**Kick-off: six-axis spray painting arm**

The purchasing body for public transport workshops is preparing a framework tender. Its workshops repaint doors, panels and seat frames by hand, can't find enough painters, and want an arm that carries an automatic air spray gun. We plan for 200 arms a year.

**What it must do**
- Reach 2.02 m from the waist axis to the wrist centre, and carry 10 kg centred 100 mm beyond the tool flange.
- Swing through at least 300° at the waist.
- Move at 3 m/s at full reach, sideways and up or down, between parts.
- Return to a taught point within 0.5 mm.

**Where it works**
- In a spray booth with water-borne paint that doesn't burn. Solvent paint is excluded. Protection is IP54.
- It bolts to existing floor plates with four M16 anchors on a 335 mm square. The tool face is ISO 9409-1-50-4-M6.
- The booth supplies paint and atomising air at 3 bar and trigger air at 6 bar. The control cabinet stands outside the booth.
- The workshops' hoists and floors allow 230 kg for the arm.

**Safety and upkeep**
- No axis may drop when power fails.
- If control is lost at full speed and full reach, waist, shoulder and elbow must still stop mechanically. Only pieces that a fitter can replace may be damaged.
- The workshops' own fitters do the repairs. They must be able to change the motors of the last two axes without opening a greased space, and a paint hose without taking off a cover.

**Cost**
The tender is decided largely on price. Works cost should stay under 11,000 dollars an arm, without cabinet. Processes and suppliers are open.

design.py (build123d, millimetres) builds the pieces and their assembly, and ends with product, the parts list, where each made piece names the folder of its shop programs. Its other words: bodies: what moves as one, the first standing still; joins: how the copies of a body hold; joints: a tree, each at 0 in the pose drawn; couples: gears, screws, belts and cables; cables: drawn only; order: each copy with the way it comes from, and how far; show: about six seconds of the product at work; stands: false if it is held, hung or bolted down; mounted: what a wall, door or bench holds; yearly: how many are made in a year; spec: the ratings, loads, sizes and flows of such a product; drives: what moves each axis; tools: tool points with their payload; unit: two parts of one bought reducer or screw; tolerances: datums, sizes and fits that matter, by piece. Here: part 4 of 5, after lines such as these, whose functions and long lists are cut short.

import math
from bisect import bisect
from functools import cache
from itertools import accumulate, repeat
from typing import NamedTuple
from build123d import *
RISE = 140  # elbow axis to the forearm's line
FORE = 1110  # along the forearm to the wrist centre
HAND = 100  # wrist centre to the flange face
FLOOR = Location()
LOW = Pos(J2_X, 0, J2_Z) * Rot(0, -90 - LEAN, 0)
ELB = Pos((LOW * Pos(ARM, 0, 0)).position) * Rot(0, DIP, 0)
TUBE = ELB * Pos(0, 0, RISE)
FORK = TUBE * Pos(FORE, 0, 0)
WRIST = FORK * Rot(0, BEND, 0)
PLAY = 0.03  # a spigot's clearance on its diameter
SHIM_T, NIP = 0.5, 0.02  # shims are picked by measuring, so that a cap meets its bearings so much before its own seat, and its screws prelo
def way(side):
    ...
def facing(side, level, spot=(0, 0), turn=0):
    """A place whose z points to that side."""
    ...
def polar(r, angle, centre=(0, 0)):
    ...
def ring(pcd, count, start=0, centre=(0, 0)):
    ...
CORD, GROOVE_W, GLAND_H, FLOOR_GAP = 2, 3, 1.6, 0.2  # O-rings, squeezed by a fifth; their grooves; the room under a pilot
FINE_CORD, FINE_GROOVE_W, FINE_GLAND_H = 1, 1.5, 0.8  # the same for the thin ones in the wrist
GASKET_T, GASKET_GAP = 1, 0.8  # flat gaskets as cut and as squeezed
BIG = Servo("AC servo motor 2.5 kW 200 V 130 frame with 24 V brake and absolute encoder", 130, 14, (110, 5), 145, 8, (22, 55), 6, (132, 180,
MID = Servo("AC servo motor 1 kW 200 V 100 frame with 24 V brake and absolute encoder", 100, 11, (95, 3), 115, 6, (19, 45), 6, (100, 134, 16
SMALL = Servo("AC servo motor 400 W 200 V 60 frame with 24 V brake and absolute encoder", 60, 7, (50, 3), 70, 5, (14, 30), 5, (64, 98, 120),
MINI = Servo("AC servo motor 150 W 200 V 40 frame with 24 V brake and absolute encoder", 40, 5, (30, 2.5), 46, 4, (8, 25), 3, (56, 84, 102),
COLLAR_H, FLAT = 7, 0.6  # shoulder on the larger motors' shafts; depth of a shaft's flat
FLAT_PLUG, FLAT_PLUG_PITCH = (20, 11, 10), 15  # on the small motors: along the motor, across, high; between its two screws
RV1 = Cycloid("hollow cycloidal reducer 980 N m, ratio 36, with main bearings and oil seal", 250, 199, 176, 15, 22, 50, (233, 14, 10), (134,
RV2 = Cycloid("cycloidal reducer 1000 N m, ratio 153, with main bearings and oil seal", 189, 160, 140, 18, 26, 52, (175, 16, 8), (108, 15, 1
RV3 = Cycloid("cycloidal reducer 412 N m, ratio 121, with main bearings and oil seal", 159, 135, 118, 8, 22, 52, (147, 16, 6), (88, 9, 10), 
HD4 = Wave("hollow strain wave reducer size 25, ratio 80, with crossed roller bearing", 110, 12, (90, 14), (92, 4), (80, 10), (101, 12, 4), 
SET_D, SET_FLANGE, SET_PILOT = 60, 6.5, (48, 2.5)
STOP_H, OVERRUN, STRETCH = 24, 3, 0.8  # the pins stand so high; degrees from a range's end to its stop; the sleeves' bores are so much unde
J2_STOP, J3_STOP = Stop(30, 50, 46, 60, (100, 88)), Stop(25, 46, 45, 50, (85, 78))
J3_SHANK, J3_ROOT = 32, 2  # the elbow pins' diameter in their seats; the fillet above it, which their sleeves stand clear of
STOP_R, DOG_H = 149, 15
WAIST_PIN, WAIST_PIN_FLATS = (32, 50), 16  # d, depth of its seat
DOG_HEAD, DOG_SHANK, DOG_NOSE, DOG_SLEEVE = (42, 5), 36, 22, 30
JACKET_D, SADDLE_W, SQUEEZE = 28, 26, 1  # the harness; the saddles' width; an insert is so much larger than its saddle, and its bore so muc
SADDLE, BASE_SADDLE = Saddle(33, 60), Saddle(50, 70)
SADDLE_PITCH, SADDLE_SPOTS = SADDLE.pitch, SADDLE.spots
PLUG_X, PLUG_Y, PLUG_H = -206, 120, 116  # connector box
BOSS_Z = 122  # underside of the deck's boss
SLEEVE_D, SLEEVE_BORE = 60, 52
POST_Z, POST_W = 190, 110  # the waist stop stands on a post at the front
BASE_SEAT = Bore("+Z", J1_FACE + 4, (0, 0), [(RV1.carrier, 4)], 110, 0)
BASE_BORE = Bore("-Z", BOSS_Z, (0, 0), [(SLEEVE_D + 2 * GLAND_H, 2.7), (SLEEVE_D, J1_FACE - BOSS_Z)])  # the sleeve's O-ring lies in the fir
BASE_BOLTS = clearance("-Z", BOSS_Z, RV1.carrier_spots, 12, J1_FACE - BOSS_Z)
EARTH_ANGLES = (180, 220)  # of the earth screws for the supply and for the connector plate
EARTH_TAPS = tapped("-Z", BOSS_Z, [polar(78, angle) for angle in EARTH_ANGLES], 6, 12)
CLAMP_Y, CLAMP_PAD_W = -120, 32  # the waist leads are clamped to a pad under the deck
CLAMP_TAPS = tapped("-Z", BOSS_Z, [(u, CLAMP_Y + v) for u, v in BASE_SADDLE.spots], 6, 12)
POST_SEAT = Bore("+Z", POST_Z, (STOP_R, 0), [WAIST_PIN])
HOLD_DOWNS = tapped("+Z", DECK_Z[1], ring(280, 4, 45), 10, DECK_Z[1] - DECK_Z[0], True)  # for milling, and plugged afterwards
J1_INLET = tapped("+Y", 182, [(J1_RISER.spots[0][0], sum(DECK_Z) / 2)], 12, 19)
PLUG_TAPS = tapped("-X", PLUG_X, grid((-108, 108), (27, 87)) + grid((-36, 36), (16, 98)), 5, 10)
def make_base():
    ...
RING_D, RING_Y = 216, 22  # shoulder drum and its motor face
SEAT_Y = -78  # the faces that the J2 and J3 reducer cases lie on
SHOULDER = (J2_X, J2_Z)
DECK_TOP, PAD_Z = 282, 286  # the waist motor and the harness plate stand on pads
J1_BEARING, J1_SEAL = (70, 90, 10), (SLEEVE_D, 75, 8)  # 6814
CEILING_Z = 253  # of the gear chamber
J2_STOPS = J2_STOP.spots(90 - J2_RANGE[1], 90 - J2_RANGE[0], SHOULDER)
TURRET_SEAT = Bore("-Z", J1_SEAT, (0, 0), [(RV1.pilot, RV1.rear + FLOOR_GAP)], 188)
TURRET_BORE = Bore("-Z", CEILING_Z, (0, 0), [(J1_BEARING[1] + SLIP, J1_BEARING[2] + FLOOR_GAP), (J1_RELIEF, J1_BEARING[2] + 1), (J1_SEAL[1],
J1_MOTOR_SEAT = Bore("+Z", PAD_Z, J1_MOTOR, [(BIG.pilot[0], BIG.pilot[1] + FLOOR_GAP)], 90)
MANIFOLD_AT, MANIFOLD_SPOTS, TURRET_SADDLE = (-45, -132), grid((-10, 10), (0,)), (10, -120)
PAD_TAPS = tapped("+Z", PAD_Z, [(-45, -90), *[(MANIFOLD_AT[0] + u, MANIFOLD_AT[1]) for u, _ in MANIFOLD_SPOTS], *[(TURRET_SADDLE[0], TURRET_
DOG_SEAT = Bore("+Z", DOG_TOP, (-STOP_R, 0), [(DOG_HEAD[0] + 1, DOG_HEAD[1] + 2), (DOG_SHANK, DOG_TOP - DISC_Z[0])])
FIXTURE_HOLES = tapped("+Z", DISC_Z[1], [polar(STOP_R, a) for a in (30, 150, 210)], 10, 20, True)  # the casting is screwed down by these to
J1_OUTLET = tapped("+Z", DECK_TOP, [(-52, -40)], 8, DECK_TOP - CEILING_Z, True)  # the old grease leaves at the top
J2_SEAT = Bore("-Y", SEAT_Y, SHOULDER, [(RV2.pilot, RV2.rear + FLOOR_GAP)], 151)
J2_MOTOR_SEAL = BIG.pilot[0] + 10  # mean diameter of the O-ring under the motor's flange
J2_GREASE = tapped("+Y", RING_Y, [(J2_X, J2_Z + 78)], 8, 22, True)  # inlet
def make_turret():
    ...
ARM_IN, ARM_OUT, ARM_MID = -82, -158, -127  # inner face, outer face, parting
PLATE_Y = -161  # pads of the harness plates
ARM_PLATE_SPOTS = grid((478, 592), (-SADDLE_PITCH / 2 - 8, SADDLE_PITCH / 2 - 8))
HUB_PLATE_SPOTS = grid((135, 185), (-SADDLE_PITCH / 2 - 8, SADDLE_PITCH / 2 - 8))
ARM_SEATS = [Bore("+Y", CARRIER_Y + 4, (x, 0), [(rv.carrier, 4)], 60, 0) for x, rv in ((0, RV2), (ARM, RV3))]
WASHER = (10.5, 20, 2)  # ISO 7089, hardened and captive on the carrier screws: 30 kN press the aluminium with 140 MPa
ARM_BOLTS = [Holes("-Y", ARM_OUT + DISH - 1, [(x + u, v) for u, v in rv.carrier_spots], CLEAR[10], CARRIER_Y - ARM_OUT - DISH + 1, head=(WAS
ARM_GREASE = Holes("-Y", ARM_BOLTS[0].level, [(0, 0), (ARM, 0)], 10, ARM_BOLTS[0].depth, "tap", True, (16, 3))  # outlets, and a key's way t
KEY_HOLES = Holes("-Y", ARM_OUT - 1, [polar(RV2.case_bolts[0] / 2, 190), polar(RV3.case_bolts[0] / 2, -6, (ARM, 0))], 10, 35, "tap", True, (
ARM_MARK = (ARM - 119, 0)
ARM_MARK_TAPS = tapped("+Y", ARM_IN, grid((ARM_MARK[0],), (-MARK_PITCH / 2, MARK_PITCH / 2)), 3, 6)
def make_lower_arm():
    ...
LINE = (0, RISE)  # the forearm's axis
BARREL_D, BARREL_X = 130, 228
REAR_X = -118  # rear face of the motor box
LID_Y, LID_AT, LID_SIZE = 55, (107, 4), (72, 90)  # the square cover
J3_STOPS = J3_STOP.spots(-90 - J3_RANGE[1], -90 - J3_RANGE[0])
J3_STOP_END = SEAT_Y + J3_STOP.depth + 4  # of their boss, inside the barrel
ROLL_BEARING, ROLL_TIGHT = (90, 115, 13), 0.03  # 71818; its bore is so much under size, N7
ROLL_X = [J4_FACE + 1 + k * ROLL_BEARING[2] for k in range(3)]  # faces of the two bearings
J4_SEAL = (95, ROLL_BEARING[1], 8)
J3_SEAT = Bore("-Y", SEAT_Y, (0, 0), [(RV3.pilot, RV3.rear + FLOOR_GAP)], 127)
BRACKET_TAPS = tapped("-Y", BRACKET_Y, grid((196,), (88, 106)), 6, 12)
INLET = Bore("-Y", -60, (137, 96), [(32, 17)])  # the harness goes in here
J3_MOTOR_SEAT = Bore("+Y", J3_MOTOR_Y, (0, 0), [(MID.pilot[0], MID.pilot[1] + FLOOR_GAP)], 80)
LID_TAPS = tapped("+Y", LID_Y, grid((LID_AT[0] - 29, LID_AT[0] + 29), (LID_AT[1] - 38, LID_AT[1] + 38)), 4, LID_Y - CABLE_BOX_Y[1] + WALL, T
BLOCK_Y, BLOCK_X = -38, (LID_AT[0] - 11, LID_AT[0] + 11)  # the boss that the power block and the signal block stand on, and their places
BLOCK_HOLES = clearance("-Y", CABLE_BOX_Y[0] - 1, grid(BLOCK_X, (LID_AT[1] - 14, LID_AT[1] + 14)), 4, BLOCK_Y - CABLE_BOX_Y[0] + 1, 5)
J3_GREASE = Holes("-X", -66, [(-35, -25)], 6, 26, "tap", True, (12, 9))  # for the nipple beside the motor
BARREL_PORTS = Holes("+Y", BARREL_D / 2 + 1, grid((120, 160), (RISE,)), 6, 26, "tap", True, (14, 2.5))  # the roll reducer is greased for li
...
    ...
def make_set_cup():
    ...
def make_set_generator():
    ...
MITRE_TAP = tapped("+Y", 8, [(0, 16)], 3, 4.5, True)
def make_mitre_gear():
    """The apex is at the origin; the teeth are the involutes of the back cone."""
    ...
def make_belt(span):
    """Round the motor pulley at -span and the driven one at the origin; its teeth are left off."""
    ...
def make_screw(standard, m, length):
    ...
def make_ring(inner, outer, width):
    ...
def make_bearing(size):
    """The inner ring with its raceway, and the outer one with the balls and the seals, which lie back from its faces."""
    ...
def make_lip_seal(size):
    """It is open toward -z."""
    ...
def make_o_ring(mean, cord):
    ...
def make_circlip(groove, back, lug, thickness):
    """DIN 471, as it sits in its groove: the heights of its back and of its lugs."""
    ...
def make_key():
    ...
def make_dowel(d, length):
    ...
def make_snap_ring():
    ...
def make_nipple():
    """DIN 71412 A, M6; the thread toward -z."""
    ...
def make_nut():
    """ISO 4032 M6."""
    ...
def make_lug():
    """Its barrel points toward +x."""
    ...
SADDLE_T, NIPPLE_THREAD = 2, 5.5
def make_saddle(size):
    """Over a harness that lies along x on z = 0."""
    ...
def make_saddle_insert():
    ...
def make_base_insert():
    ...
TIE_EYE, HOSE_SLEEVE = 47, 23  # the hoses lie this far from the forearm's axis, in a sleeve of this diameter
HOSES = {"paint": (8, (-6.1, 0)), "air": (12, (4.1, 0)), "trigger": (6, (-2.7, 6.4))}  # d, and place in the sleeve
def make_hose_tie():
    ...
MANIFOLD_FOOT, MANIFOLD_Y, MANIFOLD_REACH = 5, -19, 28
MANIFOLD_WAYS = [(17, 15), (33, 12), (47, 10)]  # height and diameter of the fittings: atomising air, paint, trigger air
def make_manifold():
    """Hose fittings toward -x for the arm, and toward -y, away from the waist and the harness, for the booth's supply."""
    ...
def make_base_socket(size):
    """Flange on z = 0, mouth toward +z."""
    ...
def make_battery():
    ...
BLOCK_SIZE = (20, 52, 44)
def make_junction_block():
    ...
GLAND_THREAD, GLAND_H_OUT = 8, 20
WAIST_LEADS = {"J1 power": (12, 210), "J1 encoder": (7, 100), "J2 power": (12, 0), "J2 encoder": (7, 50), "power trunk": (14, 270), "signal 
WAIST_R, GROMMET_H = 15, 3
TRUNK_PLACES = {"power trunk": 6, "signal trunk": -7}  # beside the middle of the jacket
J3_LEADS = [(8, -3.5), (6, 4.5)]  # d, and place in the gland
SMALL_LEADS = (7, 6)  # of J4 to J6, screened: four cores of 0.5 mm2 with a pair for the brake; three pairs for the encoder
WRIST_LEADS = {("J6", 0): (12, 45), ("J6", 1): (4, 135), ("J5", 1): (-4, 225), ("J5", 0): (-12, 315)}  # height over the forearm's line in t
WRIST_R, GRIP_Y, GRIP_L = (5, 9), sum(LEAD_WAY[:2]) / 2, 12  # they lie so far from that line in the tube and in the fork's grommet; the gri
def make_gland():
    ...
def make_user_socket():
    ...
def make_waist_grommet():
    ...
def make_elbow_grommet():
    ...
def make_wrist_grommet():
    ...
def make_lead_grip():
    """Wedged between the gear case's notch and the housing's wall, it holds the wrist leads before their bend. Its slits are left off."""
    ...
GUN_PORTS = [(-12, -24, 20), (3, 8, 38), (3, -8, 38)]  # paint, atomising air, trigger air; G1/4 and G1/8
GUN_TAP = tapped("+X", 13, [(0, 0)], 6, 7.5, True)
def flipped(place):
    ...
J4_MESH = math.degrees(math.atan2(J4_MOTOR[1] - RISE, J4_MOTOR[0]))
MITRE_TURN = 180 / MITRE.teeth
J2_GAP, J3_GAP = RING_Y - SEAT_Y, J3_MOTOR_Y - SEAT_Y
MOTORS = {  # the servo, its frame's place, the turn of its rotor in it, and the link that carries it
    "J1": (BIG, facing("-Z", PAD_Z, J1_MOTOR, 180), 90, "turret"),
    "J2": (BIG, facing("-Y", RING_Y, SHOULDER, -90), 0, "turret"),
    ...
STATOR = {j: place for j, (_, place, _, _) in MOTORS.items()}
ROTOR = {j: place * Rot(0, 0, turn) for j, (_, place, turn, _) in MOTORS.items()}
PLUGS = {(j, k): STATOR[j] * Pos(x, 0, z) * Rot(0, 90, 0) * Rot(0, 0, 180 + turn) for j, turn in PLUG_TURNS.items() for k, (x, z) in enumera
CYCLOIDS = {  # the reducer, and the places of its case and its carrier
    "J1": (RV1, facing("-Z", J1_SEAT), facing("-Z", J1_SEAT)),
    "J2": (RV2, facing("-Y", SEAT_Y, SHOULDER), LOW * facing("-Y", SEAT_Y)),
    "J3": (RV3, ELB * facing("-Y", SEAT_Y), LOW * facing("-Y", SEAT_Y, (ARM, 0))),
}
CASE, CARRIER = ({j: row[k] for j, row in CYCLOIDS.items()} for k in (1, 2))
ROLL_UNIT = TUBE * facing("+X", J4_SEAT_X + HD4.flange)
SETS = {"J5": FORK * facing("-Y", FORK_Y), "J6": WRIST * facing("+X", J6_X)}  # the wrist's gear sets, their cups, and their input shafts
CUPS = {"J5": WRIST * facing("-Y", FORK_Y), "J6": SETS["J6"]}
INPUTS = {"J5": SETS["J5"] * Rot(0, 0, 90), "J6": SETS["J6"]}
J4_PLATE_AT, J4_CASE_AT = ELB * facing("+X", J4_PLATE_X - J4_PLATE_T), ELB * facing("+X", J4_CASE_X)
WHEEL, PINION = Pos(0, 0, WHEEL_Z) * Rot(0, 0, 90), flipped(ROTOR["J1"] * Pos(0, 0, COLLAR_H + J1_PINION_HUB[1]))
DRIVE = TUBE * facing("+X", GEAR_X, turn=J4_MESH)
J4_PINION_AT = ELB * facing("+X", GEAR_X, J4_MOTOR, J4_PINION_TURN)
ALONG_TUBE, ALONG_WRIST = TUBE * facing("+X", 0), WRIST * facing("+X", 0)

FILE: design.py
TRUNNION = WRIST * facing("-Y", TRUNNION_Y)
SHAFT = TRUNNION * Rot(0, 0, MITRE_TURN)
SHAFTS = [(SHAFT, MITRE_SHAFT), (INPUTS["J5"], J5_SHAFT), (INPUTS["J6"], J6_SHAFT)]
SHAFT_BEARINGS = [*[TRUNNION * Pos(0, 0, z) for z in TRUNNION_BEARINGS], SETS["J5"] * Pos(0, 0, J5_BEARING_Z)]
MITRES = [WRIST * facing("-Y", 0, turn=MITRE_TURN), ALONG_WRIST]
MOTOR_PULLEYS = [ROTOR[j] * Pos(0, 0, PULLEY_Y - FORK_Y) for j in ("J5", "J6")]
DRIVEN_PULLEYS = [INPUTS["J5"] * Pos(0, 0, FORK_Y - PULLEY_END), flipped(SHAFT * Pos(0, 0, TRUNNION_Y + PULLEY_END))]
BELTS = [FORK * facing(side, math.copysign(PULLEY_Y + (PULLEY_W - BELT_W) / 2, y)) for side, (y, _) in FORK_SIDES.items()]
COVER_GASKETS = [FORK * facing(side, y) for side, (y, _) in FORK_SIDES.items()]
COVERS = [p * Pos(0, 0, GASKET_GAP) for p in COVER_GASKETS]
PLUG_OUT = PLUG_X - GASKET_GAP - PLUG_PLATE_T  # outer face of the connector plate
BOARD = facing("+X", PLUG_OUT + STANDOFF_H, BOARD_AT)
BRACKET = ELB * facing("-Y", BRACKET_FACE_Y)
SADDLES = [
    facing("+Z", PAD_Z + PLATE_T, TURRET_SADDLE),
    *[LOW * facing("-Y", PLATE_Y - PLATE_T, (spots[0][0], spots[0][1] + SADDLE_PITCH / 2)) for spots in (HUB_PLATE_SPOTS, ARM_PLATE_SPOTS)],
    ELB * facing("+Y", BRACKET_FACE_Y, BRACKET_SADDLE),
]
MANIFOLD = facing("+Z", PAD_Z + PLATE_T, MANIFOLD_AT)
BASE_CLAMP = facing("-Z", BOSS_Z, (0, CLAMP_Y))
STOPS, BUFFERS = [facing("-Y", SEAT_Y, s) for s in J2_STOPS], [ELB * facing("-Y", SEAT_Y, s) for s in J3_STOPS]
EARTHS = [*[facing("-Z", BOSS_Z, s, -angle) for s, angle in zip(EARTH_TAPS.spots, EARTH_ANGLES)], facing("+X", PLUG_OUT + PLUG_PLATE_T, EARTH_STUD_AT, -90)]  # faces left bare of paint
LUGS, NIPPLE = [p * Pos(0, 0, TOOTHED_WASHER[2]) for p in EARTHS], ELB * J3_GREASE.seats()[0]
MARKS = [LOW * facing("+Y", ARM_IN, ARM_MARK), ELB * facing("+Y", J3_MARK_TAPS.level, J3_MARK, 90), ELB * facing("+Y", MARK_Y, (ELBOW_MARK_X, RISE)), TUBE * facing("+Y", MARK_Y, (TUBE_MARK_X, 0), 180)]
TIES = [TUBE * facing("+X", x) for x in (600, 745)]
STUD = WRIST * facing("-Y", -POST_FLATS / 2, (STUD_X, 0))
GUN = WRIST * Pos(STUD_X, GUN_Y, 0) * Rot(0, 270 - GUN_TILT, 0)
GLAND, USER_SOCKET = ELB * OUTLET_TAP.seats()[0], ELB * IO_TAP.seats()[0]
O_RINGS = {  # mean diameter, place, link, and the cord where it is a thin one
    "J1 carrier": (BASE_SEAT.seal, BASE_SEAT.o_ring(), "base"),
    "Sleeve": (SLEEVE_D + CORD, facing("-Z", BASE_BORE.at(BASE_BORE.steps[0][1] / 2)), "base"),
    "J2 carrier": (ARM_SEATS[0].seal, LOW * ARM_SEATS[0].o_ring(), "lower arm"),
    "J3 carrier": (ARM_SEATS[1].seal, LOW * ARM_SEATS[1].o_ring(), "lower arm"),
    "J1 case": (TURRET_SEAT.seal, TURRET_SEAT.o_ring(), "turret"),
    "J1 motor": (J1_MOTOR_SEAT.seal, J1_MOTOR_SEAT.o_ring(), "turret"),
    "J2 case": (J2_SEAT.seal, J2_SEAT.o_ring(), "turret"),
    "J2 motor": (J2_MOTOR_SEAL, facing("+Y", RING_Y - GLAND_H + CORD / 2, SHOULDER), "turret"),
    "J3 case": (J3_SEAT.seal, ELB * J3_SEAT.o_ring(), "elbow"),
    "J3 motor": (J3_MOTOR_SEAT.seal, ELB * J3_MOTOR_SEAT.o_ring(), "elbow"),
    "J4 motor": (J4_PLATE_SEATS[1].seal, J4_PLATE_AT * J4_PLATE_SEATS[1].o_ring(), "elbow"),
    "J5 cap": (SET_SEAL, SETS["J5"] * Pos(0, 0, FINE_CORD / 2 - FINE_GLAND_H - SET_FLANGE), "forearm", FINE_CORD),
    "J5 spline": (SET_SEAL, SETS["J5"] * Pos(0, 0, SET_PILOT[1] + FINE_GLAND_H - FINE_CORD / 2), "forearm", FINE_CORD),
    "Trunnion": (TRUNNION_GLAND[0] + CORD, TRUNNION * Pos(0, 0, sum(TRUNNION_GLAND[2:]) / 2), "wrist"),
    "J6 seat": (J6_SEAT.seal, WRIST * J6_SEAT.o_ring(), "wrist"),
    "J6 plate": (SET_SEAL, SETS["J6"] * Pos(0, 0, FINE_CORD / 2 - FINE_GLAND_H - SET_FLANGE), "wrist", FINE_CORD),
    "J6 spline": (SET_SEAL, SETS["J6"] * Pos(0, 0, SET_PILOT[1] + FINE_GLAND_H - FINE_CORD / 2), "wrist", FINE_CORD),
    "Nose": (NOSE_SEAL, ALONG_WRIST * Pos(0, 0, NOSE_GLAND - CORD / 2), "wrist"),
    "Nose ring": (RING_GLAND - FINE_CORD, ALONG_WRIST * Pos(0, 0, RING_X[0] - FINE_GLAND_H + FINE_CORD / 2), "wrist", FINE_CORD),
    "Tool flange": (28.5 + FINE_CORD, ALONG_WRIST * Pos(0, 0, sum(OUTPUT_GLAND[2:]) / 2), "flange", FINE_CORD),
}
SHIMS = {  # hole, outside
    "Roll inner shim": (ROLL_BEARING[0] + 0.1, J4_SEAL[0]), "Roll outer shim": (HD4.outside, ROLL_BEARING[1] - 0.1),
    "Output inner shim": (OUTPUT_BEARING[0] + 0.1, INNER_SHOULDER), "Output outer shim": (OUTER_SHOULDER, OUTPUT_BEARING[1] - 0.1),
    "Ear shim": (37, EAR_BEARING[1] - 0.1),  # DIN 988
}


def cord(name):
    return (*O_RINGS[name], CORD)[3]


def o_ring(name):
    mean, place = O_RINGS[name][:2]
    return place * make_o_ring(mean, cord(name))


def on(frame, holes, lift=0):
    return [frame * p for p in holes.seats(lift)]


def spotted(frame, spots, z):
    return [frame * Pos(u, v, z) for u, v in spots]


def motor_screws(j):
    servo = MOTORS[j][0]
    return [flipped(p) for p in spotted(STATOR[j], servo.spots(), -servo.flange)]


def case_screws(j):
    return spotted(CASE[j], CYCLOIDS[j][0].case_spots, CYCLOIDS[j][0].flange)


def set_screw(frame, holes, tip, length):
    """Its tip bears this far from the axis."""
    return [frame * facing(holes.side, tip + length, holes.spots[0])]


def plug_screws(j):
    return on(PLUGS[j, 0], FLAT_PLUG_HOLES) + on(PLUGS[j, 1], FLAT_PLUG_HOLES)


CAP, BUTTON, GRUB = "ISO4762", "ISO7380", "ISO4026"
# Cap screws are class 12.9. Every screw and plug but the earth screws goes in with threadlocker, which also seals the holes that are tapped through.
# The nose screws get sealant under their heads. The forearm's two flanged ends go together with flange sealant.
SCREWS = {  # standard, size, length, body, places
    "J1 carrier screw": (CAP, 12, 45, "base", BASE_BOLTS.seats()),
    "Sleeve screw": (CAP, 5, 12, "base", SLEEVE_HOLES.seats()),
    "Earth screw": (CAP, 6, 12, "base", EARTH_TAPS.seats(TOOTHED_WASHER[2] + LUG[2])),
    "Base saddle screw": (CAP, 6, 12, "base", CLAMP_TAPS.seats(SADDLE_T)),
    "Deck plug": (GRUB, 10, 10, "base", HOLD_DOWNS.seats()),
    "J1 inlet plug": (GRUB, 12, 12, "base", J1_INLET.seats(-1.5)),
    "Connector plate screw": (CAP, 5, 12, "base", PLUG_TAPS.seats(GASKET_GAP + PLUG_PLATE_T)),
    "Power socket screw": (CAP, SOCKETS[0].screw, 6, "base", [facing("-X", PLUG_OUT - 3, s) for s in PLUG_PLATE_TAPS[0].spots]),
    "Socket screw": (CAP, SOCKETS[1].screw, 6, "base", [facing("-X", PLUG_OUT - 3, s) for s in PLUG_PLATE_TAPS[1].spots]),
    "Board screw": (CAP, 3, 6, "base", spotted(BOARD, BOARD_SPOTS, BOARD_T)),
    "Battery screw": (CAP, 3, 6, "base", [facing("+X", PLUG_OUT + PLUG_PLATE_T + 3, s) for s in BATTERY_SPOTS]),
    "J1 case screw": (CAP, 10, 35, "turret", case_screws("J1")),
    "Disc plug": (GRUB, 10, 10, "turret", FIXTURE_HOLES.seats(-7)),
    "J1 wheel screw": (CAP, 6, 20, "J1 centre gear", on(WHEEL, WHEEL_HOLES)),
    "J1 pinion screw": (BUTTON, 8, 20, "J1 rotor", [ROTOR["J1"] * Pos(0, 0, COLLAR_H + J1_PINION_HUB[1] + 3)]),
    "J1 motor screw": (CAP, 8, 25, "turret", motor_screws("J1")),
    "J1 grease plug": (GRUB, 8, 10, "turret", J1_OUTLET.seats()),
    "Turret plate screw": (CAP, 6, 12, "turret", PAD_TAPS.seats(PLATE_T)[:1]),
    "Manifold screw": (CAP, 6, 16, "turret", spotted(MANIFOLD, MANIFOLD_SPOTS, MANIFOLD_FOOT)),
    "Turret saddle screw": (CAP, 6, 16, "turret", spotted(SADDLES[0], SADDLE_SPOTS, SADDLE_T)),
    "J2 case screw": (CAP, 8, 40, "turret", case_screws("J2")),
    "J2 input screw": (CAP, 8, 35, "J2 rotor", [ROTOR["J2"] * Pos(0, 0, BIG.shaft[1] + INPUT_WEB)]),
    "J2 motor screw": (CAP, 8, 25, "turret", motor_screws("J2")),
    "J2 grease plug": (GRUB, 8, 10, "turret", J2_GREASE.seats()),
    "J2 carrier screw": (CAP, 10, 25, "lower arm", on(LOW, ARM_BOLTS[0], WASHER[2])),
    "J3 carrier screw": (CAP, 10, 25, "lower arm", on(LOW, ARM_BOLTS[1], WASHER[2])),
    "Hub grease plug": (GRUB, 10, 10, "lower arm", on(LOW, ARM_GREASE)),
    "Hub key plug": (GRUB, 10, 10, "lower arm", on(LOW, KEY_HOLES)),
    "Arm plate screw": (CAP, 6, 12, "lower arm", [LOW * facing("-Y", PLATE_Y - PLATE_T, s) for s in HUB_PLATE_SPOTS[2:] + ARM_PLATE_SPOTS[2:]]),
    "Arm saddle screw": (CAP, 6, 16, "lower arm", [p for s in SADDLES[1:3] for p in spotted(s, SADDLE_SPOTS, SADDLE_T)]),
    "Arm mark screw": (BUTTON, 3, 5, "lower arm", on(LOW, ARM_MARK_TAPS, MARK_T)),
    "J3 case screw": (CAP, 6, 35, "elbow", case_screws("J3")),
    "J3 input screw": (CAP, 6, 30, "J3 rotor", [ROTOR["J3"] * Pos(0, 0, MID.shaft[1] + INPUT_WEB)]),
    "J3 motor screw": (CAP, 6, 20, "elbow", motor_screws("J3")),

    "Elbow mark screw": (BUTTON, 3, 5, "elbow", on(ELB, J3_MARK_TAPS, MARK_T) + on(ELB, ELBOW_MARK_TAPS, MARK_T)),
    "Bracket screw": (CAP, 6, 16, "elbow", on(ELB, BRACKET_TAPS, BRACKET_T)),
    "Bracket saddle screw": (CAP, 6, 8, "elbow", spotted(SADDLES[3], SADDLE_SPOTS, SADDLE_T)),
    "Junction screw": (CAP, 4, 20, "elbow", on(ELB, BLOCK_HOLES)),
    "Square cover screw": (CAP, 4, 12, "elbow", on(ELB, LID_TAPS, GASKET_GAP + COVER_T)),
    "Rear cover screw": (CAP, 4, 10, "elbow", on(ELB, REAR_TAPS, GASKET_GAP + COVER_T)),
    "Barrel plug": (GRUB, 6, 6, "elbow", on(ELB, BARREL_PORTS)),
    "Box plug": (GRUB, 8, 6, "elbow", [p for port in BOX_PORTS for p in on(ELB, port)]),
    "J4 case screw": (CAP, 4, 20, "elbow", on(ELB, J4_TAPS, HD4.flange)),
    "J4 plate screw": (CAP, 6, 50, "elbow", on(J4_CASE_AT, J4_CASE_HOLES)),
    "J4 guard screw": (CAP, 3, 10, "elbow", on(J4_PLATE_AT, GUARD_TAPS, GUARD_FLANGE[1])),
    "J4 grease plug": (GRUB, 6, 8, "elbow", on(J4_CASE_AT, J4_CASE_PORTS)),
    "J4 plug screw": (CAP, 2, 6, "elbow", plug_screws("J4")),
    "J4 motor screw": (CAP, 5, 16, "elbow", motor_screws("J4")),
    "J4 pinion screw": (GRUB, 4, 5, "J4 rotor", set_screw(J4_PINION_AT, J4_PINION_TAP, key_top(SMALL), 5)),
    "J4 wheel screw": (GRUB, 4, 6, "J4 input", set_screw(DRIVE, J4_WHEEL_TAP, TUBE_BEARING[0] / 2 - FLAT, 6)),
    "J4 flange screw": (CAP, 6, 45, "forearm", on(ALONG_TUBE, J4_FLANGE_HOLES)),
    "Collar screw": (CAP, 5, 20, "forearm", spotted(ALONG_TUBE, COLLAR_SPOTS, COLLAR_X[2])),
    "Collar mark screw": (BUTTON, 3, 5, "forearm", on(TUBE, TUBE_MARK_TAPS, MARK_T)),
    "Cuff screw": (CAP, 4, 16, "forearm", [TUBE * facing("-X", CUFF_X[0], s) for s in CUFF_SPOTS]),
    "J5 sleeve screw": (CAP, 3, 8, "forearm", on(SETS["J5"], J5_SLEEVE_HOLES)),
    "J5 case screw": (CAP, 3, 16, "forearm", on(SETS["J5"], J5_CAP_HOLES)),
    "Ear plate screw": (CAP, 3, 8, "forearm", on(FORK, EAR_TAPS, EAR_PLATE[2])),
    "J5 output screw": (CAP, 5, 16, "wrist", on(CUPS["J5"], CUP_HOLES)),
    "J6 output screw": (CAP, 5, 12, "flange", on(CUPS["J6"], CUP_HOLES)),
    "J5 plug screw": (CAP, 2, 6, "forearm", plug_screws("J5")),
    "J6 plug screw": (CAP, 2, 6, "forearm", plug_screws("J6")),
    "J5 motor screw": (CAP, 4, 10, "forearm", motor_screws("J5")),
    "J6 motor screw": (CAP, 4, 10, "forearm", motor_screws("J6")),
    "J5 slide screw": (CAP, 4, 12, "forearm", on(FORK, SLIDE_TAPS["+Y"], SLIDE_T)),
    "J6 slide screw": (CAP, 4, 12, "forearm", on(FORK, SLIDE_TAPS["-Y"], SLIDE_T)),
    "J5 motor pulley screw": (GRUB, 3, 4, "J5 rotor", set_screw(MOTOR_PULLEYS[0], pulley_tap(PULLEY_TEETH[0]), key_top(MINI), 4)),
    "J6 motor pulley screw": (GRUB, 3, 4, "J6 rotor", set_screw(MOTOR_PULLEYS[1], pulley_tap(PULLEY_TEETH[0]), key_top(MINI), 4)),
    "J5 driven pulley screw": (GRUB, 3, 10, "J5 input", set_screw(DRIVEN_PULLEYS[0], pulley_tap(PULLEY_TEETH[1]), key_top(MINI), 10)),
    "J6 driven pulley screw": (GRUB, 3, 10, "mitre shaft", set_screw(DRIVEN_PULLEYS[1], pulley_tap(PULLEY_TEETH[1]), key_top(MINI), 10)),
    "Shaft mitre screw": (GRUB, 3, 4, "mitre shaft", set_screw(MITRES[0], MITRE_TAP, SHAFT_END / 2, 4)),
    "J6 mitre screw": (GRUB, 3, 4, "J6 input", set_screw(MITRES[1], MITRE_TAP, SHAFT_END / 2, 4)),
    "Left cover screw": (CAP, 4, 25, "forearm", on(COVERS[0], COVER_HOLES)),
    "Right cover screw": (CAP, 4, 25, "forearm", on(COVERS[1], COVER_HOLES)),
    "Trunnion screw": (CAP, 3, 10, "wrist", on(TRUNNION, TRUNNION_HOLES)),
    "Wrist grease plug": (GRUB, 5, 6, "wrist", on(WRIST, WRIST_INLETS, -0.5) + on(WRIST, J5_OUTLET, -0.5) + on(ALONG_WRIST, J6_OUTLET, -0.5)),
    "Nose screw": (CAP, 3, 60, "wrist", on(ALONG_WRIST, RING_HOLES)),
    "Tool flange screw": (CAP, 5, 12, "flange", on(ALONG_WRIST, TOOL_HOLES)),
    "Adapter screw": (CAP, 6, 16, "flange", on(ALONG_WRIST * Pos(0, 0, HAND), ADAPTER_HOLES)),
    "Post screw": (GRUB, 6, 8, "flange", set_screw(ALONG_WRIST * Pos(0, 0, HAND), ADAPTER_TAP, POST_FLATS / 2, 8)),
    "Stud screw": (CAP, 6, 20, "flange", [flipped(STUD) * Pos(0, 0, POST_FLATS)]),
    "Gun screw": (GRUB, 6, 8, "flange", set_screw(GUN, GUN_TAP, (STUD_D - PLAY) / 2, 8)),
}


def screws(name):
    standard, m, length, _, places = SCREWS[name]
    return [p * make_screw(standard, m, length) for p in places]


# ---------------------------------------------------------------- leads and hoses
FRAMES = {"base": FLOOR, "turret": FLOOR, "lower arm": LOW, "elbow": ELB, "forearm": TUBE, "flange": GUN}


def via(link, *points):
    """Points of a lead in a link's frame: (x, y, z), or (x, y, z, the way it heads)."""
    heading = lambda h: (FRAMES[link] * Pos(way(h) if isinstance(h, str) else Vector(h))).position - FRAMES[link].position
    return [(link, (FRAMES[link] * Pos(p[:3])).position, heading(p[3]) if len(p) > 3 else None) for p in points]


def into(link, place, axis):
    """The end of a lead in a plug or socket that opens along one of its own axes."""
    return [(link, place.position, -getattr(place, axis + "_axis").direction)]


def plugged(j, k):
    servo, _, _, link = MOTORS[j]
    return into(link, PLUGS[j, k] * Pos(plug_outlet(servo, k)), "x")


def headed(stops):
    """Where no heading is given, a lead follows the circle through the neighbours."""
    out = []
    for k, (link, at, heading) in enumerate(stops):
        before, after = at - stops[max(k - 1, 0)][1], stops[min(k + 1, len(stops) - 1)][1] - at
        heading = heading or (before * after.length**2 + after * before.length**2 if 0 < k < len(stops) - 1 else before + after)
        out.append((link, at, heading.normalized()))
    return out


def lead(d, finish, stops):
    return {"d": d, "finish": finish, "through": [[link, [round(v, 2) for v in at], [round(v, 3) for v in heading]] for link, at, heading in headed(stops)]}


# The six waist leads run slack from the sockets to the base's clamp, so that the plate can come off and nothing pulls on the contacts. From there they lie
# in a free loop round the base and rise through the sleeve to the turret's grommet: 170 degrees twist 1 m of torsion cable, which bears 180 a metre.
CLAMP_Z = BOSS_Z - BASE_SADDLE.opening / 2
SERVICE_RUN = via("base", (-95, -40, 28, "+X"), (13, -32, 25, "+X"), (70, -76, 61), (SADDLE_W / 2, CLAMP_Y, CLAMP_Z, "-X"))
WAIST_LOOP = via("base", (-SADDLE_W / 2, CLAMP_Y, CLAMP_Z, "-X"), (-108, -90, CLAMP_Z), (-147, 0, CLAMP_Z, "+Y"), (-104, 104, 84), (0, 147, 63), (78, 127, 37), (128, 53, 28), (68, -2, 39, (-1, 0.1, 0.25)), (0, 0, SLEEVE_Z[0] - 4, "+Z"))
WAIST_LAY = (0, 0, 0, 60, 60, 60, 40, 0, 0)  # degrees from stop to stop, from the sleeve on: laid up so, all six are nearly equally long


def waist_loop(name):
    u, v = polar(WAIST_R, WAIST_LEADS[name][1])
    return in_sleeve(WAIST_LOOP, (v, -u), -1, WAIST_LAY)


def up_the_sleeve(name, side):
    """From a socket of the base by the clamp and the loop to the turret's grommet."""
    (y, z), (u, v), loop = SOCKETS["power" not in name].at, polar(WAIST_R, WAIST_LEADS[name][1]), waist_loop(name)
    _, clamped_y, clamped_z = loop[0][1]
    slack = in_sleeve(SERVICE_RUN, (clamped_y - CLAMP_Y, CLAMP_Z - clamped_z), -1, repeat(20))
    return via("base", (PLUG_OUT + 18, y + side[0], z + side[1], "+X")) + slack + loop + via("turret", (u, v, DECK_TOP + GROMMET_H, "+Z"))


def to_lug(n):
    return into("base", LUGS[n] * Pos(LUG_BARREL[2], 0, LUG_BARREL[0] / 2), "x")


def jacket(y=0):
    """The harness from the turret's saddle to the elbow's, straight through each; y: a lead's place inside it."""
    lift, half = SADDLE.opening / 2, SADDLE_W / 2 + 1
    on_turret, on_arm, on_elbow = PAD_Z + PLATE_T + lift, PLATE_Y - PLATE_T - lift + y, BRACKET_FACE_Y + lift + y
    return (via("turret", (TURRET_SADDLE[0] - 18, TURRET_SADDLE[1] + y, on_turret, "+X"), (TURRET_SADDLE[0] + half, TURRET_SADDLE[1] + y, on_turret, "+X"), (118, -160 + y, 345))
            + via("lower arm", (-42, -190 + y, 48), (45, -186 + y, -6), (120, on_arm, -8, "+X"), (150, on_arm, -8, "+X"), (463, on_arm, -8, "+X"), (493, on_arm, -8, "+X"), (586, -185 + y, 30), (642, -190 + y, 65))
            + via("elbow", (30, -190 + y, -74), (-17, -190 + y, 12), *[(BRACKET_SADDLE[0] + x, on_elbow, BRACKET_SADDLE[1], "+X") for x in (-half, half)]))


def trunk(name, side):
    (u, v), y, k = polar(WAIST_R, WAIST_LEADS[name][1]), TRUNK_PLACES[name], "signal" in name
    arch = via("turret", (u - 38, v - 14, 338 + 8 * k, (-1, -0.6, 0)), (-72 + 2 * y, -72, 330 - y / 2), (-48 + y / 2, TURRET_SADDLE[1] + 8 + y, 312))
    x, z = INLET.centre[0] - y, INLET.centre[1]
    inlet = via("elbow", (x + 17, -140, z, "+Y"), (x, INLET.level - GROMMET_H, z, "+Y"), (x, -45, z, "+Y"), (x - 8, 4, z - 22), (BLOCK_X[k], BLOCK_Y + BLOCK_SIZE[2] - 8, LID_AT[1] + BLOCK_SIZE[1] / 2, (-0.5, 0, -1)))
    return up_the_sleeve(name, side) + arch + jacket(y) + inlet


RISER_AT, RISER_Y = (48, 100), (J3_STOP_END - GUARD_D / 2) / 2  # the leads turn rearward round this spot, side by side between the stops' boss and the drive tube's guard


def from_block(k, row, height):
    """Out of the upper end of the power block or the signal block, up the cable box, and round to that height over the forearm's line."""
    x, y, top = BLOCK_X[k], BLOCK_Y + 5 + 8.5 * row, RISE + height
    riser = RISER_AT[0] + top - RISER_AT[1]
    return via("elbow", (x, y, LID_AT[1] + BLOCK_SIZE[1] / 2, "+Z"), ((x + riser) / 2 + 3 * row * k, RISER_Y - 1 + 7 * row * (1 - k), 66), (riser, RISER_Y, RISER_AT[1], "+Z"), (RISER_AT[0], RISER_Y, top, "-X"))


def to_gland(k):
    x, y = OUTLET_TAP.spots[0]
    x += J3_LEADS[k][1]
    return via("elbow", (BLOCK_X[k], BLOCK_Y + BLOCK_SIZE[2], -4, "+Y"), (x, y, -40, "-Z"), (x, y, -70, "-Z"))


def through_j4(j, k):
    """One of four wrist leads: past the gear case to the grip, round into the bush, and down the tube and the forearm, where it twists, to the fork's grommet."""
    z, angle = WRIST_LEADS[j, k]
    (u, v), (fork_u, fork_v), mouth = *(polar(r, angle) for r in WRIST_R), J4_CASE_X + BUSH_Z[0] / 4
    bend = via("elbow", (32, RISER_Y, RISE + z, "-X"), (-30, GRIP_Y, RISE + z, "-X"), (mouth, GRIP_Y, RISE + z, "-X"), (mouth - (u - GRIP_Y) / 2, (GRIP_Y + u) / 2, RISE + (z + v) / 2, (0, u - GRIP_Y, v - z)), (mouth, u, RISE + v, "+X"))
    return (from_block(k, j == "J6", z) + bend
            + via("forearm", (GUIDE_X[1], u, v, "+X"), (CUFF_X[1] - SPIGOT[1] - GROMMET_H, fork_u, fork_v, "+X"), (CUFF_X[1] + 6, fork_u, fork_v, "+X")))


def in_fork(j, k, *before):
    """Under the J5 motor's plugs, or over that motor to J6's."""
    x, y, z = (TUBE.inverse() * PLUGS[j, k]).position
    return via("forearm", *before, *([(FORE + J5_MOTOR_X - 24, y, 25, "+X")] if j == "J6" else []), (x - FLAT_PLUG[2] / 2 - 20, y, 25 if j == "J6" else -25, "+X")) + plugged(j, k)


def coil(centre, r, y, turns, start=0, pitch=0):
    """Spare hose, each turn a pitch further out from the arm. Up to the tie it is free, and pays out as the shoulder swings."""
    step = lambda k: polar(r + 3 * math.sin(k * 1.3), start - 60 * k, centre)
    return via("lower arm", *[(step(k)[0], y - pitch * k / 6, step(k)[1]) for k in range(round(6 * turns) + 1)])


def from_manifold(k):
    return via("turret", (MANIFOLD_AT[0] - MANIFOLD_REACH, MANIFOLD_AT[1] + MANIFOLD_Y, PAD_Z + PLATE_T + MANIFOLD_WAYS[k][0], "-X"))


CONDUIT = (via("lower arm", (400, -208, 46), (470, -208, 40), (540, -208, 50), (610, -208, 88))  # up the lower arm, round the elbow and along the forearm
           + via("elbow", (40, -210, -108), (-42, -210, -40), (-30, -212, 70), (60, -205, 153), (150, -130, 185), (190, -50, 226), (250, 22, 222), (350, 26, 190))
           + via("forearm", (480, 8, TIE_EYE + 1), (590, 0, TIE_EYE, "+X"), (616, 0, TIE_EYE, "+X")))
WRIST_LOOP = via("forearm", (735, 0, TIE_EYE, "+X"), (754, 0, TIE_EYE, "+X"), (805, 9, 62), (890, 16, 53), (965, -28, 63), (1013, -99, 32), (995, -125, -34), (915, -122, -56), (875, -38, -68), (897, -9, -84))


def in_sleeve(stops, place, sense, twists=repeat(0)):
    """A hose's own way inside a sleeve, at its place as it is at the tie; sense: 1 if the tie is the first stop, -1 if it is the last; twists: degrees from stop to stop."""
    across, out = Vector(0, 1, 0), []
    for (link, at, heading), twist in zip(headed(stops)[::sense], twists):
        across = (across - heading * across.dot(heading)).normalized()
        out.append((link, at + across * place[0] + heading.cross(across) * place[1], heading))
        across = across.rotate(Axis((0, 0, 0), heading), twist)
    return out[::sense]


def cable_tie(link, x, *spots, finish="grey plastic"):
    """Round hoses or leads, through these spots; drawn as a cord."""
    return lead(2, finish, via(link, *[(x, *spot) for spot in (*spots, spots[0])]))


def hose(name, finish, start, *between):
    """From the manifold by the coil and the conduit, bare between the two ties, and by the wrist loop to its port on the gun."""
    (d, place), (x, y, z) = HOSES[name], GUN_PORTS[list(HOSES).index(name)]
    return lead(d, finish, start + in_sleeve(CONDUIT, place, -1) + via("forearm", *between) + in_sleeve(WRIST_LOOP, place, 1, repeat(20)) + via("flange", (x, y, z + 28, "-Z"), (x, y, z, "-Z")))


J3_TIE = (-8, 60, -110)  # the two J3 leads are tied together here
BLACK_LEAD, EARTH_LEAD, RED_HOSE, WHITE_TIE = "black rubber", "#9ab82a plastic", "#e23a1e plastic", "white plastic"
LEADS = [  # the grey jacket and the two black sleeves lie round the leads and hoses that share their way
    lead(WAIST_LEADS["J1 power"][0], BLACK_LEAD, up_the_sleeve("J1 power", (6, 14)) + via("turret", (-36, 6, 366), (-88, -4, 392)) + plugged("J1", 0)),
    lead(WAIST_LEADS["J1 encoder"][0], BLACK_LEAD, up_the_sleeve("J1 encoder", (4, 9)) + via("turret", (-12, 18, 400), (-50, 30, 470)) + plugged("J1", 1)),
    lead(WAIST_LEADS["J2 power"][0], BLACK_LEAD, up_the_sleeve("J2 power", (6, -14)) + via("turret", (32, 18, 345), (70, 50, 380)) + plugged("J2", 0)),
    lead(WAIST_LEADS["J2 encoder"][0], BLACK_LEAD, up_the_sleeve("J2 encoder", (4, -9)) + via("turret", (22, 24, 360), (58, 48, 405), (84, 115, 424)) + plugged("J2", 1)),
    lead(2, "red plastic", via("base", (PLUG_OUT + 12, BATTERY_AT[0] - 27, BATTERY_AT[1], "-Y"), (PLUG_OUT + 24, 24, 50), (PLUG_OUT + 30, 36, 66)) + into("base", BOARD * Pos(*BOARD_CELL, BOARD_T), "z")),
    lead(2, "red plastic", via("base", (PLUG_OUT + 18, SOCKETS[1].at[0] + 12, SOCKETS[1].at[1], "+X"), (PLUG_OUT + 36, 36, 56, "+Y")) + into("base", BOARD * Pos(*BOARD_OUT, BOARD_T), "z")),
    lead(5, EARTH_LEAD, via("base", (PLUG_OUT + 18, SOCKETS[0].at[0] + 20, SOCKETS[0].at[1] + 10, "+X"), (-150, -24, 66), (-114, 0, 96)) + to_lug(0)),
    lead(5, EARTH_LEAD, [(link, at, -heading) for link, at, heading in to_lug(2)] + via("base", (-184, -29, 30), (-166, -60, 24), (-135, -90, 42), (-92, -72, 66), (-84, -70, 104)) + to_lug(1)),
    *[lead(WAIST_LEADS[name][0], BLACK_LEAD, trunk(name, (-10, 0))) for name in TRUNK_PLACES],
    lead(JACKET_D, "#5c5a56 fabric", jacket()),
    lead(J3_LEADS[0][0], BLACK_LEAD, to_gland(0) + via("elbow", (70, 42, -104), (*J3_TIE, "-X"), (-64, 62, -100), (-100, 64, -76)) + plugged("J3", 0)),
    lead(J3_LEADS[1][0], BLACK_LEAD, to_gland(1) + via("elbow", (76, 50, -108), (J3_TIE[0], J3_TIE[1] + 7.2, J3_TIE[2], "-X"), (-67, 87, -120), (-92, 110, -96), (-72, 131, -58)) + plugged("J3", 1)),
    lead(5, BLACK_LEAD, via("elbow", (BLOCK_X[1] + BLOCK_SIZE[0] / 2, -2, 0, "+X"), (IO_TAP.level - IO_TAP.head[1] - GLAND_THREAD, 0, 0, "+X"))),
    lead(SMALL_LEADS[0], BLACK_LEAD, from_block(0, 2, 20) + via("elbow", (10, -10, 168)) + plugged("J4", 0)),
    lead(SMALL_LEADS[1], BLACK_LEAD, from_block(1, 2, 27)[:-1] + via("elbow", (96, -21, 151), (56, -8, 171)) + plugged("J4", 1)),
    lead(SMALL_LEADS[0], BLACK_LEAD, through_j4("J5", 0) + in_fork("J5", 0)),
    lead(SMALL_LEADS[1], BLACK_LEAD, through_j4("J5", 1) + in_fork("J5", 1)),
    lead(SMALL_LEADS[0], BLACK_LEAD, through_j4("J6", 0) + in_fork("J6", 0, (850, -4, 6))),
    lead(SMALL_LEADS[1], BLACK_LEAD, through_j4("J6", 1) + in_fork("J6", 1, (846, 0, 19))),
    # The paint hose's first, smaller turn passes under the tie: 1.1 m are free, and the shoulder's range takes 0.62.
    hose("paint", RED_HOSE, from_manifold(1) + via("turret", (-120, -165, 345)) + via("lower arm", (225, -186, 215)) + coil((188, 116), 97, -216, 5 / 6, 0, 7) + coil((188, 106), 116, -229, 11 / 6, 0, 7)
         + via("lower arm", (330, -246, 100)), (655, -16, 42), (700, -16, 42)),
    hose("air", BLACK_LEAD, from_manifold(0) + via("lower arm", (192, -200, 354), (290, -212, 320), (372, -204, 205), (360, -200, 85)) + coil((186, 92), 150, -208, 2.5, -40, 6)
         + via("lower arm", (186, -228, 236), (325, -228, 150), (300, -230, -10), (130, -232, -62), (-35, -235, 45), (-76, -235, 210), (20, -235, 345), (188, -235, 331), (310, -228, 175)), (675, 4, 47)),
    hose("trigger", BLACK_LEAD, from_manifold(2) + via("turret", (-104, -178, 306), (-108, -222, 232), (-152, -228, 192), (-196, -228, 236), (-228, -228, 335), (-234, -228, 431))
         + via("lower arm", (335, -196, 170)) + coil((187, 98), 128, -200, 11 / 6, -30, 7) + via("lower arm", (338, -199, 135), (384, -216, 84)), (646, -20, 49), (676, -30, 32), (706, -20, 49)),
    lead(HOSE_SLEEVE, BLACK_LEAD, CONDUIT),
    lead(HOSE_SLEEVE, BLACK_LEAD, WRIST_LOOP),
    cable_tie("lower arm", 215, (-165, -8), (-180, 8), (-240, 2), (-248, -30), (-236, -72), (-203, -66), (-172, -24)),
    cable_tie("lower arm", 410, (-165, -8), (-180, -24), (-195, -12), (-221, 43), (-210, 58), (-196, 51)),
    cable_tie("elbow", 40, (-173, 86), (-188, 70), (-204, 84), (-221, 140), (-208, 156), (-195, 146)),
    cable_tie("elbow", J3_TIE[0], *[(J3_TIE[1] + 3 + 8.5 * u, J3_TIE[2] + 5.5 * v) for u, v in ring(2, 6)], finish=WHITE_TIE),
    cable_tie("elbow", -64, *ring(10.5, 6, 0, (62, -100)), finish=WHITE_TIE),
    cable_tie("forearm", 866, (0, -37), (-32, -35), (-49, -23), (-54, 0), (-49, 23), (-32, 37), (3, 64), (16, 70), (28, 62), (50, 23), (54, 0), (49, -23), (32, -35), finish=WHITE_TIE),
]


if __name__ == "__main__":
    servo = {s: (make_stator(s), make_rotor(s), make_brake(s), make_encoder(s)) for s in (BIG, MID, SMALL, MINI)}
    discs, races = ({rv: make(rv) for rv in (RV1, RV2, RV3)} for make in (make_cycloid_disc, make_main_bearing))
    centre_bearing, tube_bearing, roll_bearing, hub_bearing, ear_bearing = map(make_bearing, (J1_BEARING, TUBE_BEARING, ROLL_BEARING, HUB_BEARING, EAR_BEARING))
    shaft_bearing, tip_bearing, input_bearing, output_bearing = map(make_bearing, (SMALL_BEARING, PILOT_BEARING, J6_BEARING, OUTPUT_BEARING))
    power_plug, encoder_plug, flat_plug, block = make_plug(BIG, 0), make_plug(BIG, 1), make_flat_plug(), make_junction_block()
    standoff, dowel, saddle, insert, tie = make_ring(3, STANDOFF_D, STANDOFF_H), make_dowel(6, 24), make_saddle(SADDLE), make_saddle_insert(), make_hose_tie()
    stop_pin, elbow_pin, washer, toothed_washer, lug = make_stop_pin(), make_elbow_pin(), make_ring(*WASHER), make_ring(*TOOTHED_WASHER), make_lug()
    stop_sleeve, buffer = (make_ring(stop.pin - STRETCH, stop.sleeve, STOP_H - root) for stop, root in ((J2_STOP, 0), (J3_STOP, J3_ROOT)))
    shim = {name: make_ring(*size, SHIM_T) for name, size in SHIMS.items()}
    spline, cup, generator, key, shaft_clip = make_set_spline(), make_set_cup(), make_set_generator(), make_key(), make_circlip(SHAFT_GROOVE[0], 1.5, 3.2, 0.8)
    zero_plate, slide, cover_gasket, belt_cover = make_zero_plate(), make_motor_slide(), make_cover_gasket(), make_belt_cover()

    motor_pulley, driven_pulley, mitre = make_motor_pulley(), make_driven_pulley(), make_mitre_gear()
    assembly = Compound(children=[
        FLOOR * make_base(),  # Base-1
        facing("+X", PLUG_X - GASKET_T) * make_connector_gasket(),  # Connector gasket-1
        facing("+X", PLUG_OUT) * make_connector_plate(),  # Connector plate-1
        facing("-X", PLUG_OUT, SOCKETS[0].at) * make_base_socket(SOCKETS[0]),  # Power socket-1
        facing("-X", PLUG_OUT, SOCKETS[1].at) * make_base_socket(SOCKETS[1]),  # Signal socket-1
        *[facing("+X", PLUG_OUT, s) * standoff for s in STANDOFF_SPOTS],  # Standoff
        BOARD * make_battery_board(),  # Battery board-1
        facing("+X", PLUG_OUT + PLUG_PLATE_T, BATTERY_AT) * make_battery(),  # Encoder battery-1
        FLOOR * make_cable_sleeve(),  # Cable sleeve-1
        BASE_CLAMP * make_saddle(BASE_SADDLE),  # Base saddle-1
        BASE_CLAMP * make_base_insert(),  # Base insert-1
        facing("+X", PLUG_OUT, EARTH_STUD_AT) * make_dowel(*EARTH_STUD),  # Earth stud-1
        *[p * toothed_washer for p in EARTHS],  # Toothed washer
        *[p * lug for p in LUGS],  # Earth lug
        LUGS[2] * Pos(0, 0, LUG[2]) * make_nut(),  # Earth nut-1
        FLOOR * make_turret(),  # Turret-1
        LOW * make_lower_arm(),  # Lower arm-1
        ELB * make_elbow_housing(),  # Elbow housing-1
        TUBE * make_forearm(),  # Forearm-1
        FORK * make_wrist_fork(),  # Wrist fork-1
        WRIST * make_wrist_body(),  # Wrist body-1
        STATOR["J1"] * servo[BIG][0],  # J1 motor-1
        ROTOR["J1"] * servo[BIG][1],  # J1 motor rotor-1
        STATOR["J1"] * servo[BIG][2],  # J1 brake-1
        STATOR["J1"] * servo[BIG][3],  # J1 encoder-1
        STATOR["J2"] * servo[BIG][0],  # J2 motor-1
        ROTOR["J2"] * servo[BIG][1],  # J2 motor rotor-1
        STATOR["J2"] * servo[BIG][2],  # J2 brake-1
        STATOR["J2"] * servo[BIG][3],  # J2 encoder-1
        STATOR["J3"] * servo[MID][0],  # J3 motor-1
        ROTOR["J3"] * servo[MID][1],  # J3 motor rotor-1
        STATOR["J3"] * servo[MID][2],  # J3 brake-1
        STATOR["J3"] * servo[MID][3],  # J3 encoder-1
        STATOR["J4"] * servo[SMALL][0],  # J4 motor-1
        ROTOR["J4"] * servo[SMALL][1],  # J4 motor rotor-1
        STATOR["J4"] * servo[SMALL][2],  # J4 brake-1
        STATOR["J4"] * servo[SMALL][3],  # J4 encoder-1
        STATOR["J5"] * servo[MINI][0],  # J5 motor-1
        ROTOR["J5"] * servo[MINI][1],  # J5 motor rotor-1
        STATOR["J5"] * servo[MINI][2],  # J5 brake-1
        STATOR["J5"] * servo[MINI][3],  # J5 encoder-1
        STATOR["J6"] * servo[MINI][0],  # J6 motor-1
        ROTOR["J6"] * servo[MINI][1],  # J6 motor rotor-1
        STATOR["J6"] * servo[MINI][2],  # J6 brake-1
        STATOR["J6"] * servo[MINI][3],  # J6 encoder-1
        *[PLUGS[j, 0] * power_plug for j in ("J1", "J2")],  # Power plug
        PLUGS["J3", 0] * make_plug(MID, 0),  # J3 power plug-1
        *[PLUGS[j, 1] * encoder_plug for j in ("J1", "J2", "J3")],  # Encoder plug
        *[PLUGS[j, 0] * flat_plug for j in ("J4", "J5", "J6")],  # Flat power plug
        *[PLUGS[j, 1] * flat_plug for j in ("J4", "J5", "J6")],  # Flat encoder plug
        CASE["J1"] * make_cycloid_case(RV1),  # J1 reducer case-1
        CARRIER["J1"] * make_cycloid_carrier(RV1),  # J1 reducer carrier-1
        *[CARRIER["J1"] * Pos(0, 0, z) * Rot(0, 0, 180 * k) * discs[RV1] for k, (z, _) in enumerate(DISCS)],  # J1 cycloid disc
        *[CASE["J1"] * Pos(0, 0, z) * races[RV1] for z, _ in RACES],  # J1 main bearing
        CASE["J2"] * make_cycloid_case(RV2),  # J2 reducer case-1
        CARRIER["J2"] * make_cycloid_carrier(RV2),  # J2 reducer carrier-1
        *[CARRIER["J2"] * Pos(0, 0, z) * Rot(0, 0, 180 * k) * discs[RV2] for k, (z, _) in enumerate(DISCS)],  # J2 cycloid disc
        *[CASE["J2"] * Pos(0, 0, z) * races[RV2] for z, _ in RACES],  # J2 main bearing
        CASE["J3"] * make_cycloid_case(RV3),  # J3 reducer case-1
        CARRIER["J3"] * make_cycloid_carrier(RV3),  # J3 reducer carrier-1
        *[CARRIER["J3"] * Pos(0, 0, z) * Rot(0, 0, 180 * k) * discs[RV3] for k, (z, _) in enumerate(DISCS)],  # J3 cycloid disc
        *[CASE["J3"] * Pos(0, 0, z) * races[RV3] for z, _ in RACES],  # J3 main bearing
        Rot(0, 0, 90) * make_centre_gear(),  # J1 input gear-1
        ROTOR["J2"] * make_input_gear(RV2, BIG, J2_GAP),  # J2 input gear-1
        ROTOR["J3"] * make_input_gear(RV3, MID, J3_GAP),  # J3 input gear-1
        ROLL_UNIT * make_circular_spline(HD4),  # J4 circular spline-1
        ROLL_UNIT * make_flexspline(HD4),  # J4 flexspline-1
        ROLL_UNIT * Rot(0, 0, J4_MESH) * make_wave_generator(HD4),  # J4 wave generator-1
        SETS["J5"] * spline,  # J5 circular spline-1
        CUPS["J5"] * cup,  # J5 flexspline-1
        INPUTS["J5"] * generator,  # J5 wave generator-1
        SETS["J6"] * spline,  # J6 circular spline-1
        CUPS["J6"] * cup,  # J6 flexspline-1
        INPUTS["J6"] * generator,  # J6 wave generator-1
        WHEEL * make_j1_wheel(),  # J1 wheel-1
        PINION * make_j1_pinion(),  # J1 pinion-1
        PINION * Pos(0, 0, -3) * make_ring(8.4, 30, 3),  # End washer-1
        Pos(0, 0, CEILING_Z) * centre_bearing[0],  # Centre bearing inner-1
        Pos(0, 0, CEILING_Z) * centre_bearing[1],  # Centre bearing outer-1
        Pos(0, 0, TURRET_BORE.at(TURRET_BORE.steps[2][1]) - J1_SEAL[2]) * make_lip_seal(J1_SEAL),  # Sleeve seal-1
        o_ring("Sleeve"),  # Sleeve O-ring-1
        o_ring("J1 carrier"),  # J1 carrier O-ring-1
        o_ring("J1 case"),  # J1 case O-ring-1
        o_ring("J1 motor"),  # J1 motor O-ring-1
        o_ring("J2 carrier"),  # J2 carrier O-ring-1
        o_ring("J2 case"),  # J2 case O-ring-1
        o_ring("J2 motor"),  # J2 motor O-ring-1
        o_ring("J3 carrier"),  # J3 carrier O-ring-1
        o_ring("J3 case"),  # J3 case O-ring-1
        o_ring("J3 motor"),  # J3 motor O-ring-1
        o_ring("J4 motor"),  # J4 motor O-ring-1
        o_ring("J5 cap"),  # J5 cap O-ring-1
        o_ring("J5 spline"),  # J5 spline O-ring-1
        o_ring("Trunnion"),  # Trunnion O-ring-1
        o_ring("J6 seat"),  # J6 seat O-ring-1
        o_ring("J6 plate"),  # J6 plate O-ring-1
        o_ring("J6 spline"),  # J6 spline O-ring-1
        o_ring("Nose"),  # Nose O-ring-1
        o_ring("Nose ring"),  # Nose ring O-ring-1
        o_ring("Tool flange"),  # Tool flange O-ring-1
        Pos(*POST_SEAT.centre, POST_Z - WAIST_PIN[1]) * make_waist_pin(),  # Waist pin-1
        Pos(*DOG_SEAT.centre, 0) * make_waist_dog(),  # Waist dog-1
        Pos(*DOG_SEAT.centre, DOG_Z[0]) * make_ring(DOG_NOSE - STRETCH, DOG_SLEEVE, DOG_H - 2),  # Dog sleeve-1
        *[p * Pos(0, 0, -J2_STOP.depth) * stop_pin for p in STOPS],  # Stop pin
        *[p * Pos(0, 0, -J3_STOP.depth) * elbow_pin for p in BUFFERS],  # Elbow pin
        *[p * stop_sleeve for p in STOPS],  # Stop sleeve
        *[p * Pos(0, 0, J3_ROOT) * buffer for p in BUFFERS],  # Buffer
        *[p * washer for p in on(LOW, ARM_BOLTS[0])],  # J2 carrier washer
        *[p * washer for p in on(LOW, ARM_BOLTS[1])],  # J3 carrier washer
        Pos(0, 0, PAD_Z) * make_turret_plate(),  # Turret plate-1
        MANIFOLD * make_manifold(),  # Hose manifold-1
        LOW * facing("-Y", PLATE_Y) * make_hub_plate(),  # Hub plate-1
        LOW * facing("-Y", PLATE_Y) * make_arm_plate(),  # Arm plate-1
        BRACKET * make_elbow_bracket(),  # Elbow bracket-1
        *[p * saddle for p in SADDLES],  # Saddle
        *[p * insert for p in SADDLES],  # Saddle insert
        *[p * zero_plate for p in MARKS],  # Zero plate
        ELB * facing("+X", REAR_X - GASKET_T) * make_rear_gasket(),  # Rear gasket-1
        ELB * facing("+X", REAR_X - GASKET_GAP - COVER_T) * make_rear_cover(),  # Rear cover-1
        ELB * facing("+Y", LID_Y, LID_AT) * make_square_gasket(),  # Square gasket-1
        ELB * facing("+Y", LID_Y + GASKET_GAP, LID_AT) * make_square_cover(),  # Square cover-1
        ELB * facing("+Y", BLOCK_Y, (BLOCK_X[0], LID_AT[1])) * block,  # Junction block-1
        ELB * facing("+Y", BLOCK_Y, (BLOCK_X[1], LID_AT[1])) * block,  # Signal block-1
        ELB * facing("-Y", INLET.level, INLET.centre) * make_elbow_grommet(),  # Elbow grommet-1
        Pos(0, 0, DECK_TOP) * make_waist_grommet(),  # Waist grommet-1
        GLAND * make_gland(),  # Gland-1
        USER_SOCKET * make_user_socket(),  # User socket-1
        NIPPLE * make_nipple(),  # J3 grease nipple-1
        J4_PLATE_AT * make_j4_plate(),  # J4 plate-1
        J4_PLATE_AT * Pos(0, 0, -GASKET_T) * make_j4_case_gasket(),  # J4 case gasket-1
        J4_CASE_AT * make_j4_case(),  # J4 case-1
        flipped(J4_CASE_AT * Pos(*LINE, BUSH_Z[1] + TUBE_SEAL[2])) * make_lip_seal(TUBE_SEAL),  # Tube seal-1
        J4_CASE_AT * Pos(*LINE, 0) * make_j4_bush(),  # J4 bush-1
        J4_CASE_AT * make_lead_grip(),  # Lead grip-1
        *[J4_PLATE_AT * Pos(*s, -7) * dowel for s in J4_PLATE_PINS.spots],  # J4 dowel
        J4_PINION_AT * make_j4_pinion(),  # J4 pinion-1
        DRIVE * make_j4_wheel(),  # J4 wheel-1
        DRIVE * make_j4_drive_tube(),  # J4 drive tube-1
        J4_PLATE_AT * Pos(*LINE, J4_PLATE_T) * make_j4_guard(),  # J4 guard-1
        DRIVE * Pos(0, 0, J4_WHEEL_BOSS[1]) * tube_bearing[0],  # Tube bearing inner-1
        DRIVE * Pos(0, 0, J4_WHEEL_BOSS[1]) * tube_bearing[1],  # Tube bearing outer-1
        ALONG_TUBE * Pos(0, 0, BARREL_X - J4_SEAL[2]) * make_lip_seal(J4_SEAL),  # J4 seal-1
        ALONG_TUBE * make_j4_flange(),  # J4 flange-1
        ALONG_TUBE * make_j4_hub(),  # J4 hub-1
        ALONG_TUBE * Pos(0, 0, ROLL_X[2]) * shim["Roll inner shim"],  # Roll inner shim-1
        *[ALONG_TUBE * Pos(0, 0, x) * shim["Roll outer shim"] for x in (ROLL_X[0] - SHIM_T, ROLL_X[2])],  # Roll outer shim
        ALONG_TUBE * make_snap_ring(),  # Roll snap ring-1
        *[ALONG_TUBE * Pos(0, 0, x) * roll_bearing[0] for x in ROLL_X[:2]],  # Roll bearing inner
        *[ALONG_TUBE * Pos(0, 0, x) * roll_bearing[1] for x in ROLL_X[:2]],  # Roll bearing outer
        ALONG_TUBE * make_j4_cable_tube(),  # J4 cable tube-1
        FORK * NECK_PIN.seats(-NECK_PIN.depth)[0] * make_dowel(NECK_PIN.d, 2 * NECK_PIN.depth),  # Cuff dowel-1
        FORK * facing("-X", NECK_SEAT.level) * make_wrist_grommet(),  # Wrist grommet-1
        *[p * tie for p in TIES],  # Hose tie
        *[STATOR[j] * slide for j in ("J5", "J6")],  # Motor slide
        *[p * motor_pulley for p in MOTOR_PULLEYS],  # Motor pulley
        *[p * driven_pulley for p in DRIVEN_PULLEYS],  # Driven pulley
        BELTS[0] * make_belt(-J5_MOTOR_X),  # J5 belt-1
        BELTS[1] * make_belt(-J6_MOTOR_X),  # J6 belt-1
        *[p * cover_gasket for p in COVER_GASKETS],  # Cover gasket
        *[p * belt_cover for p in COVERS],  # Belt cover
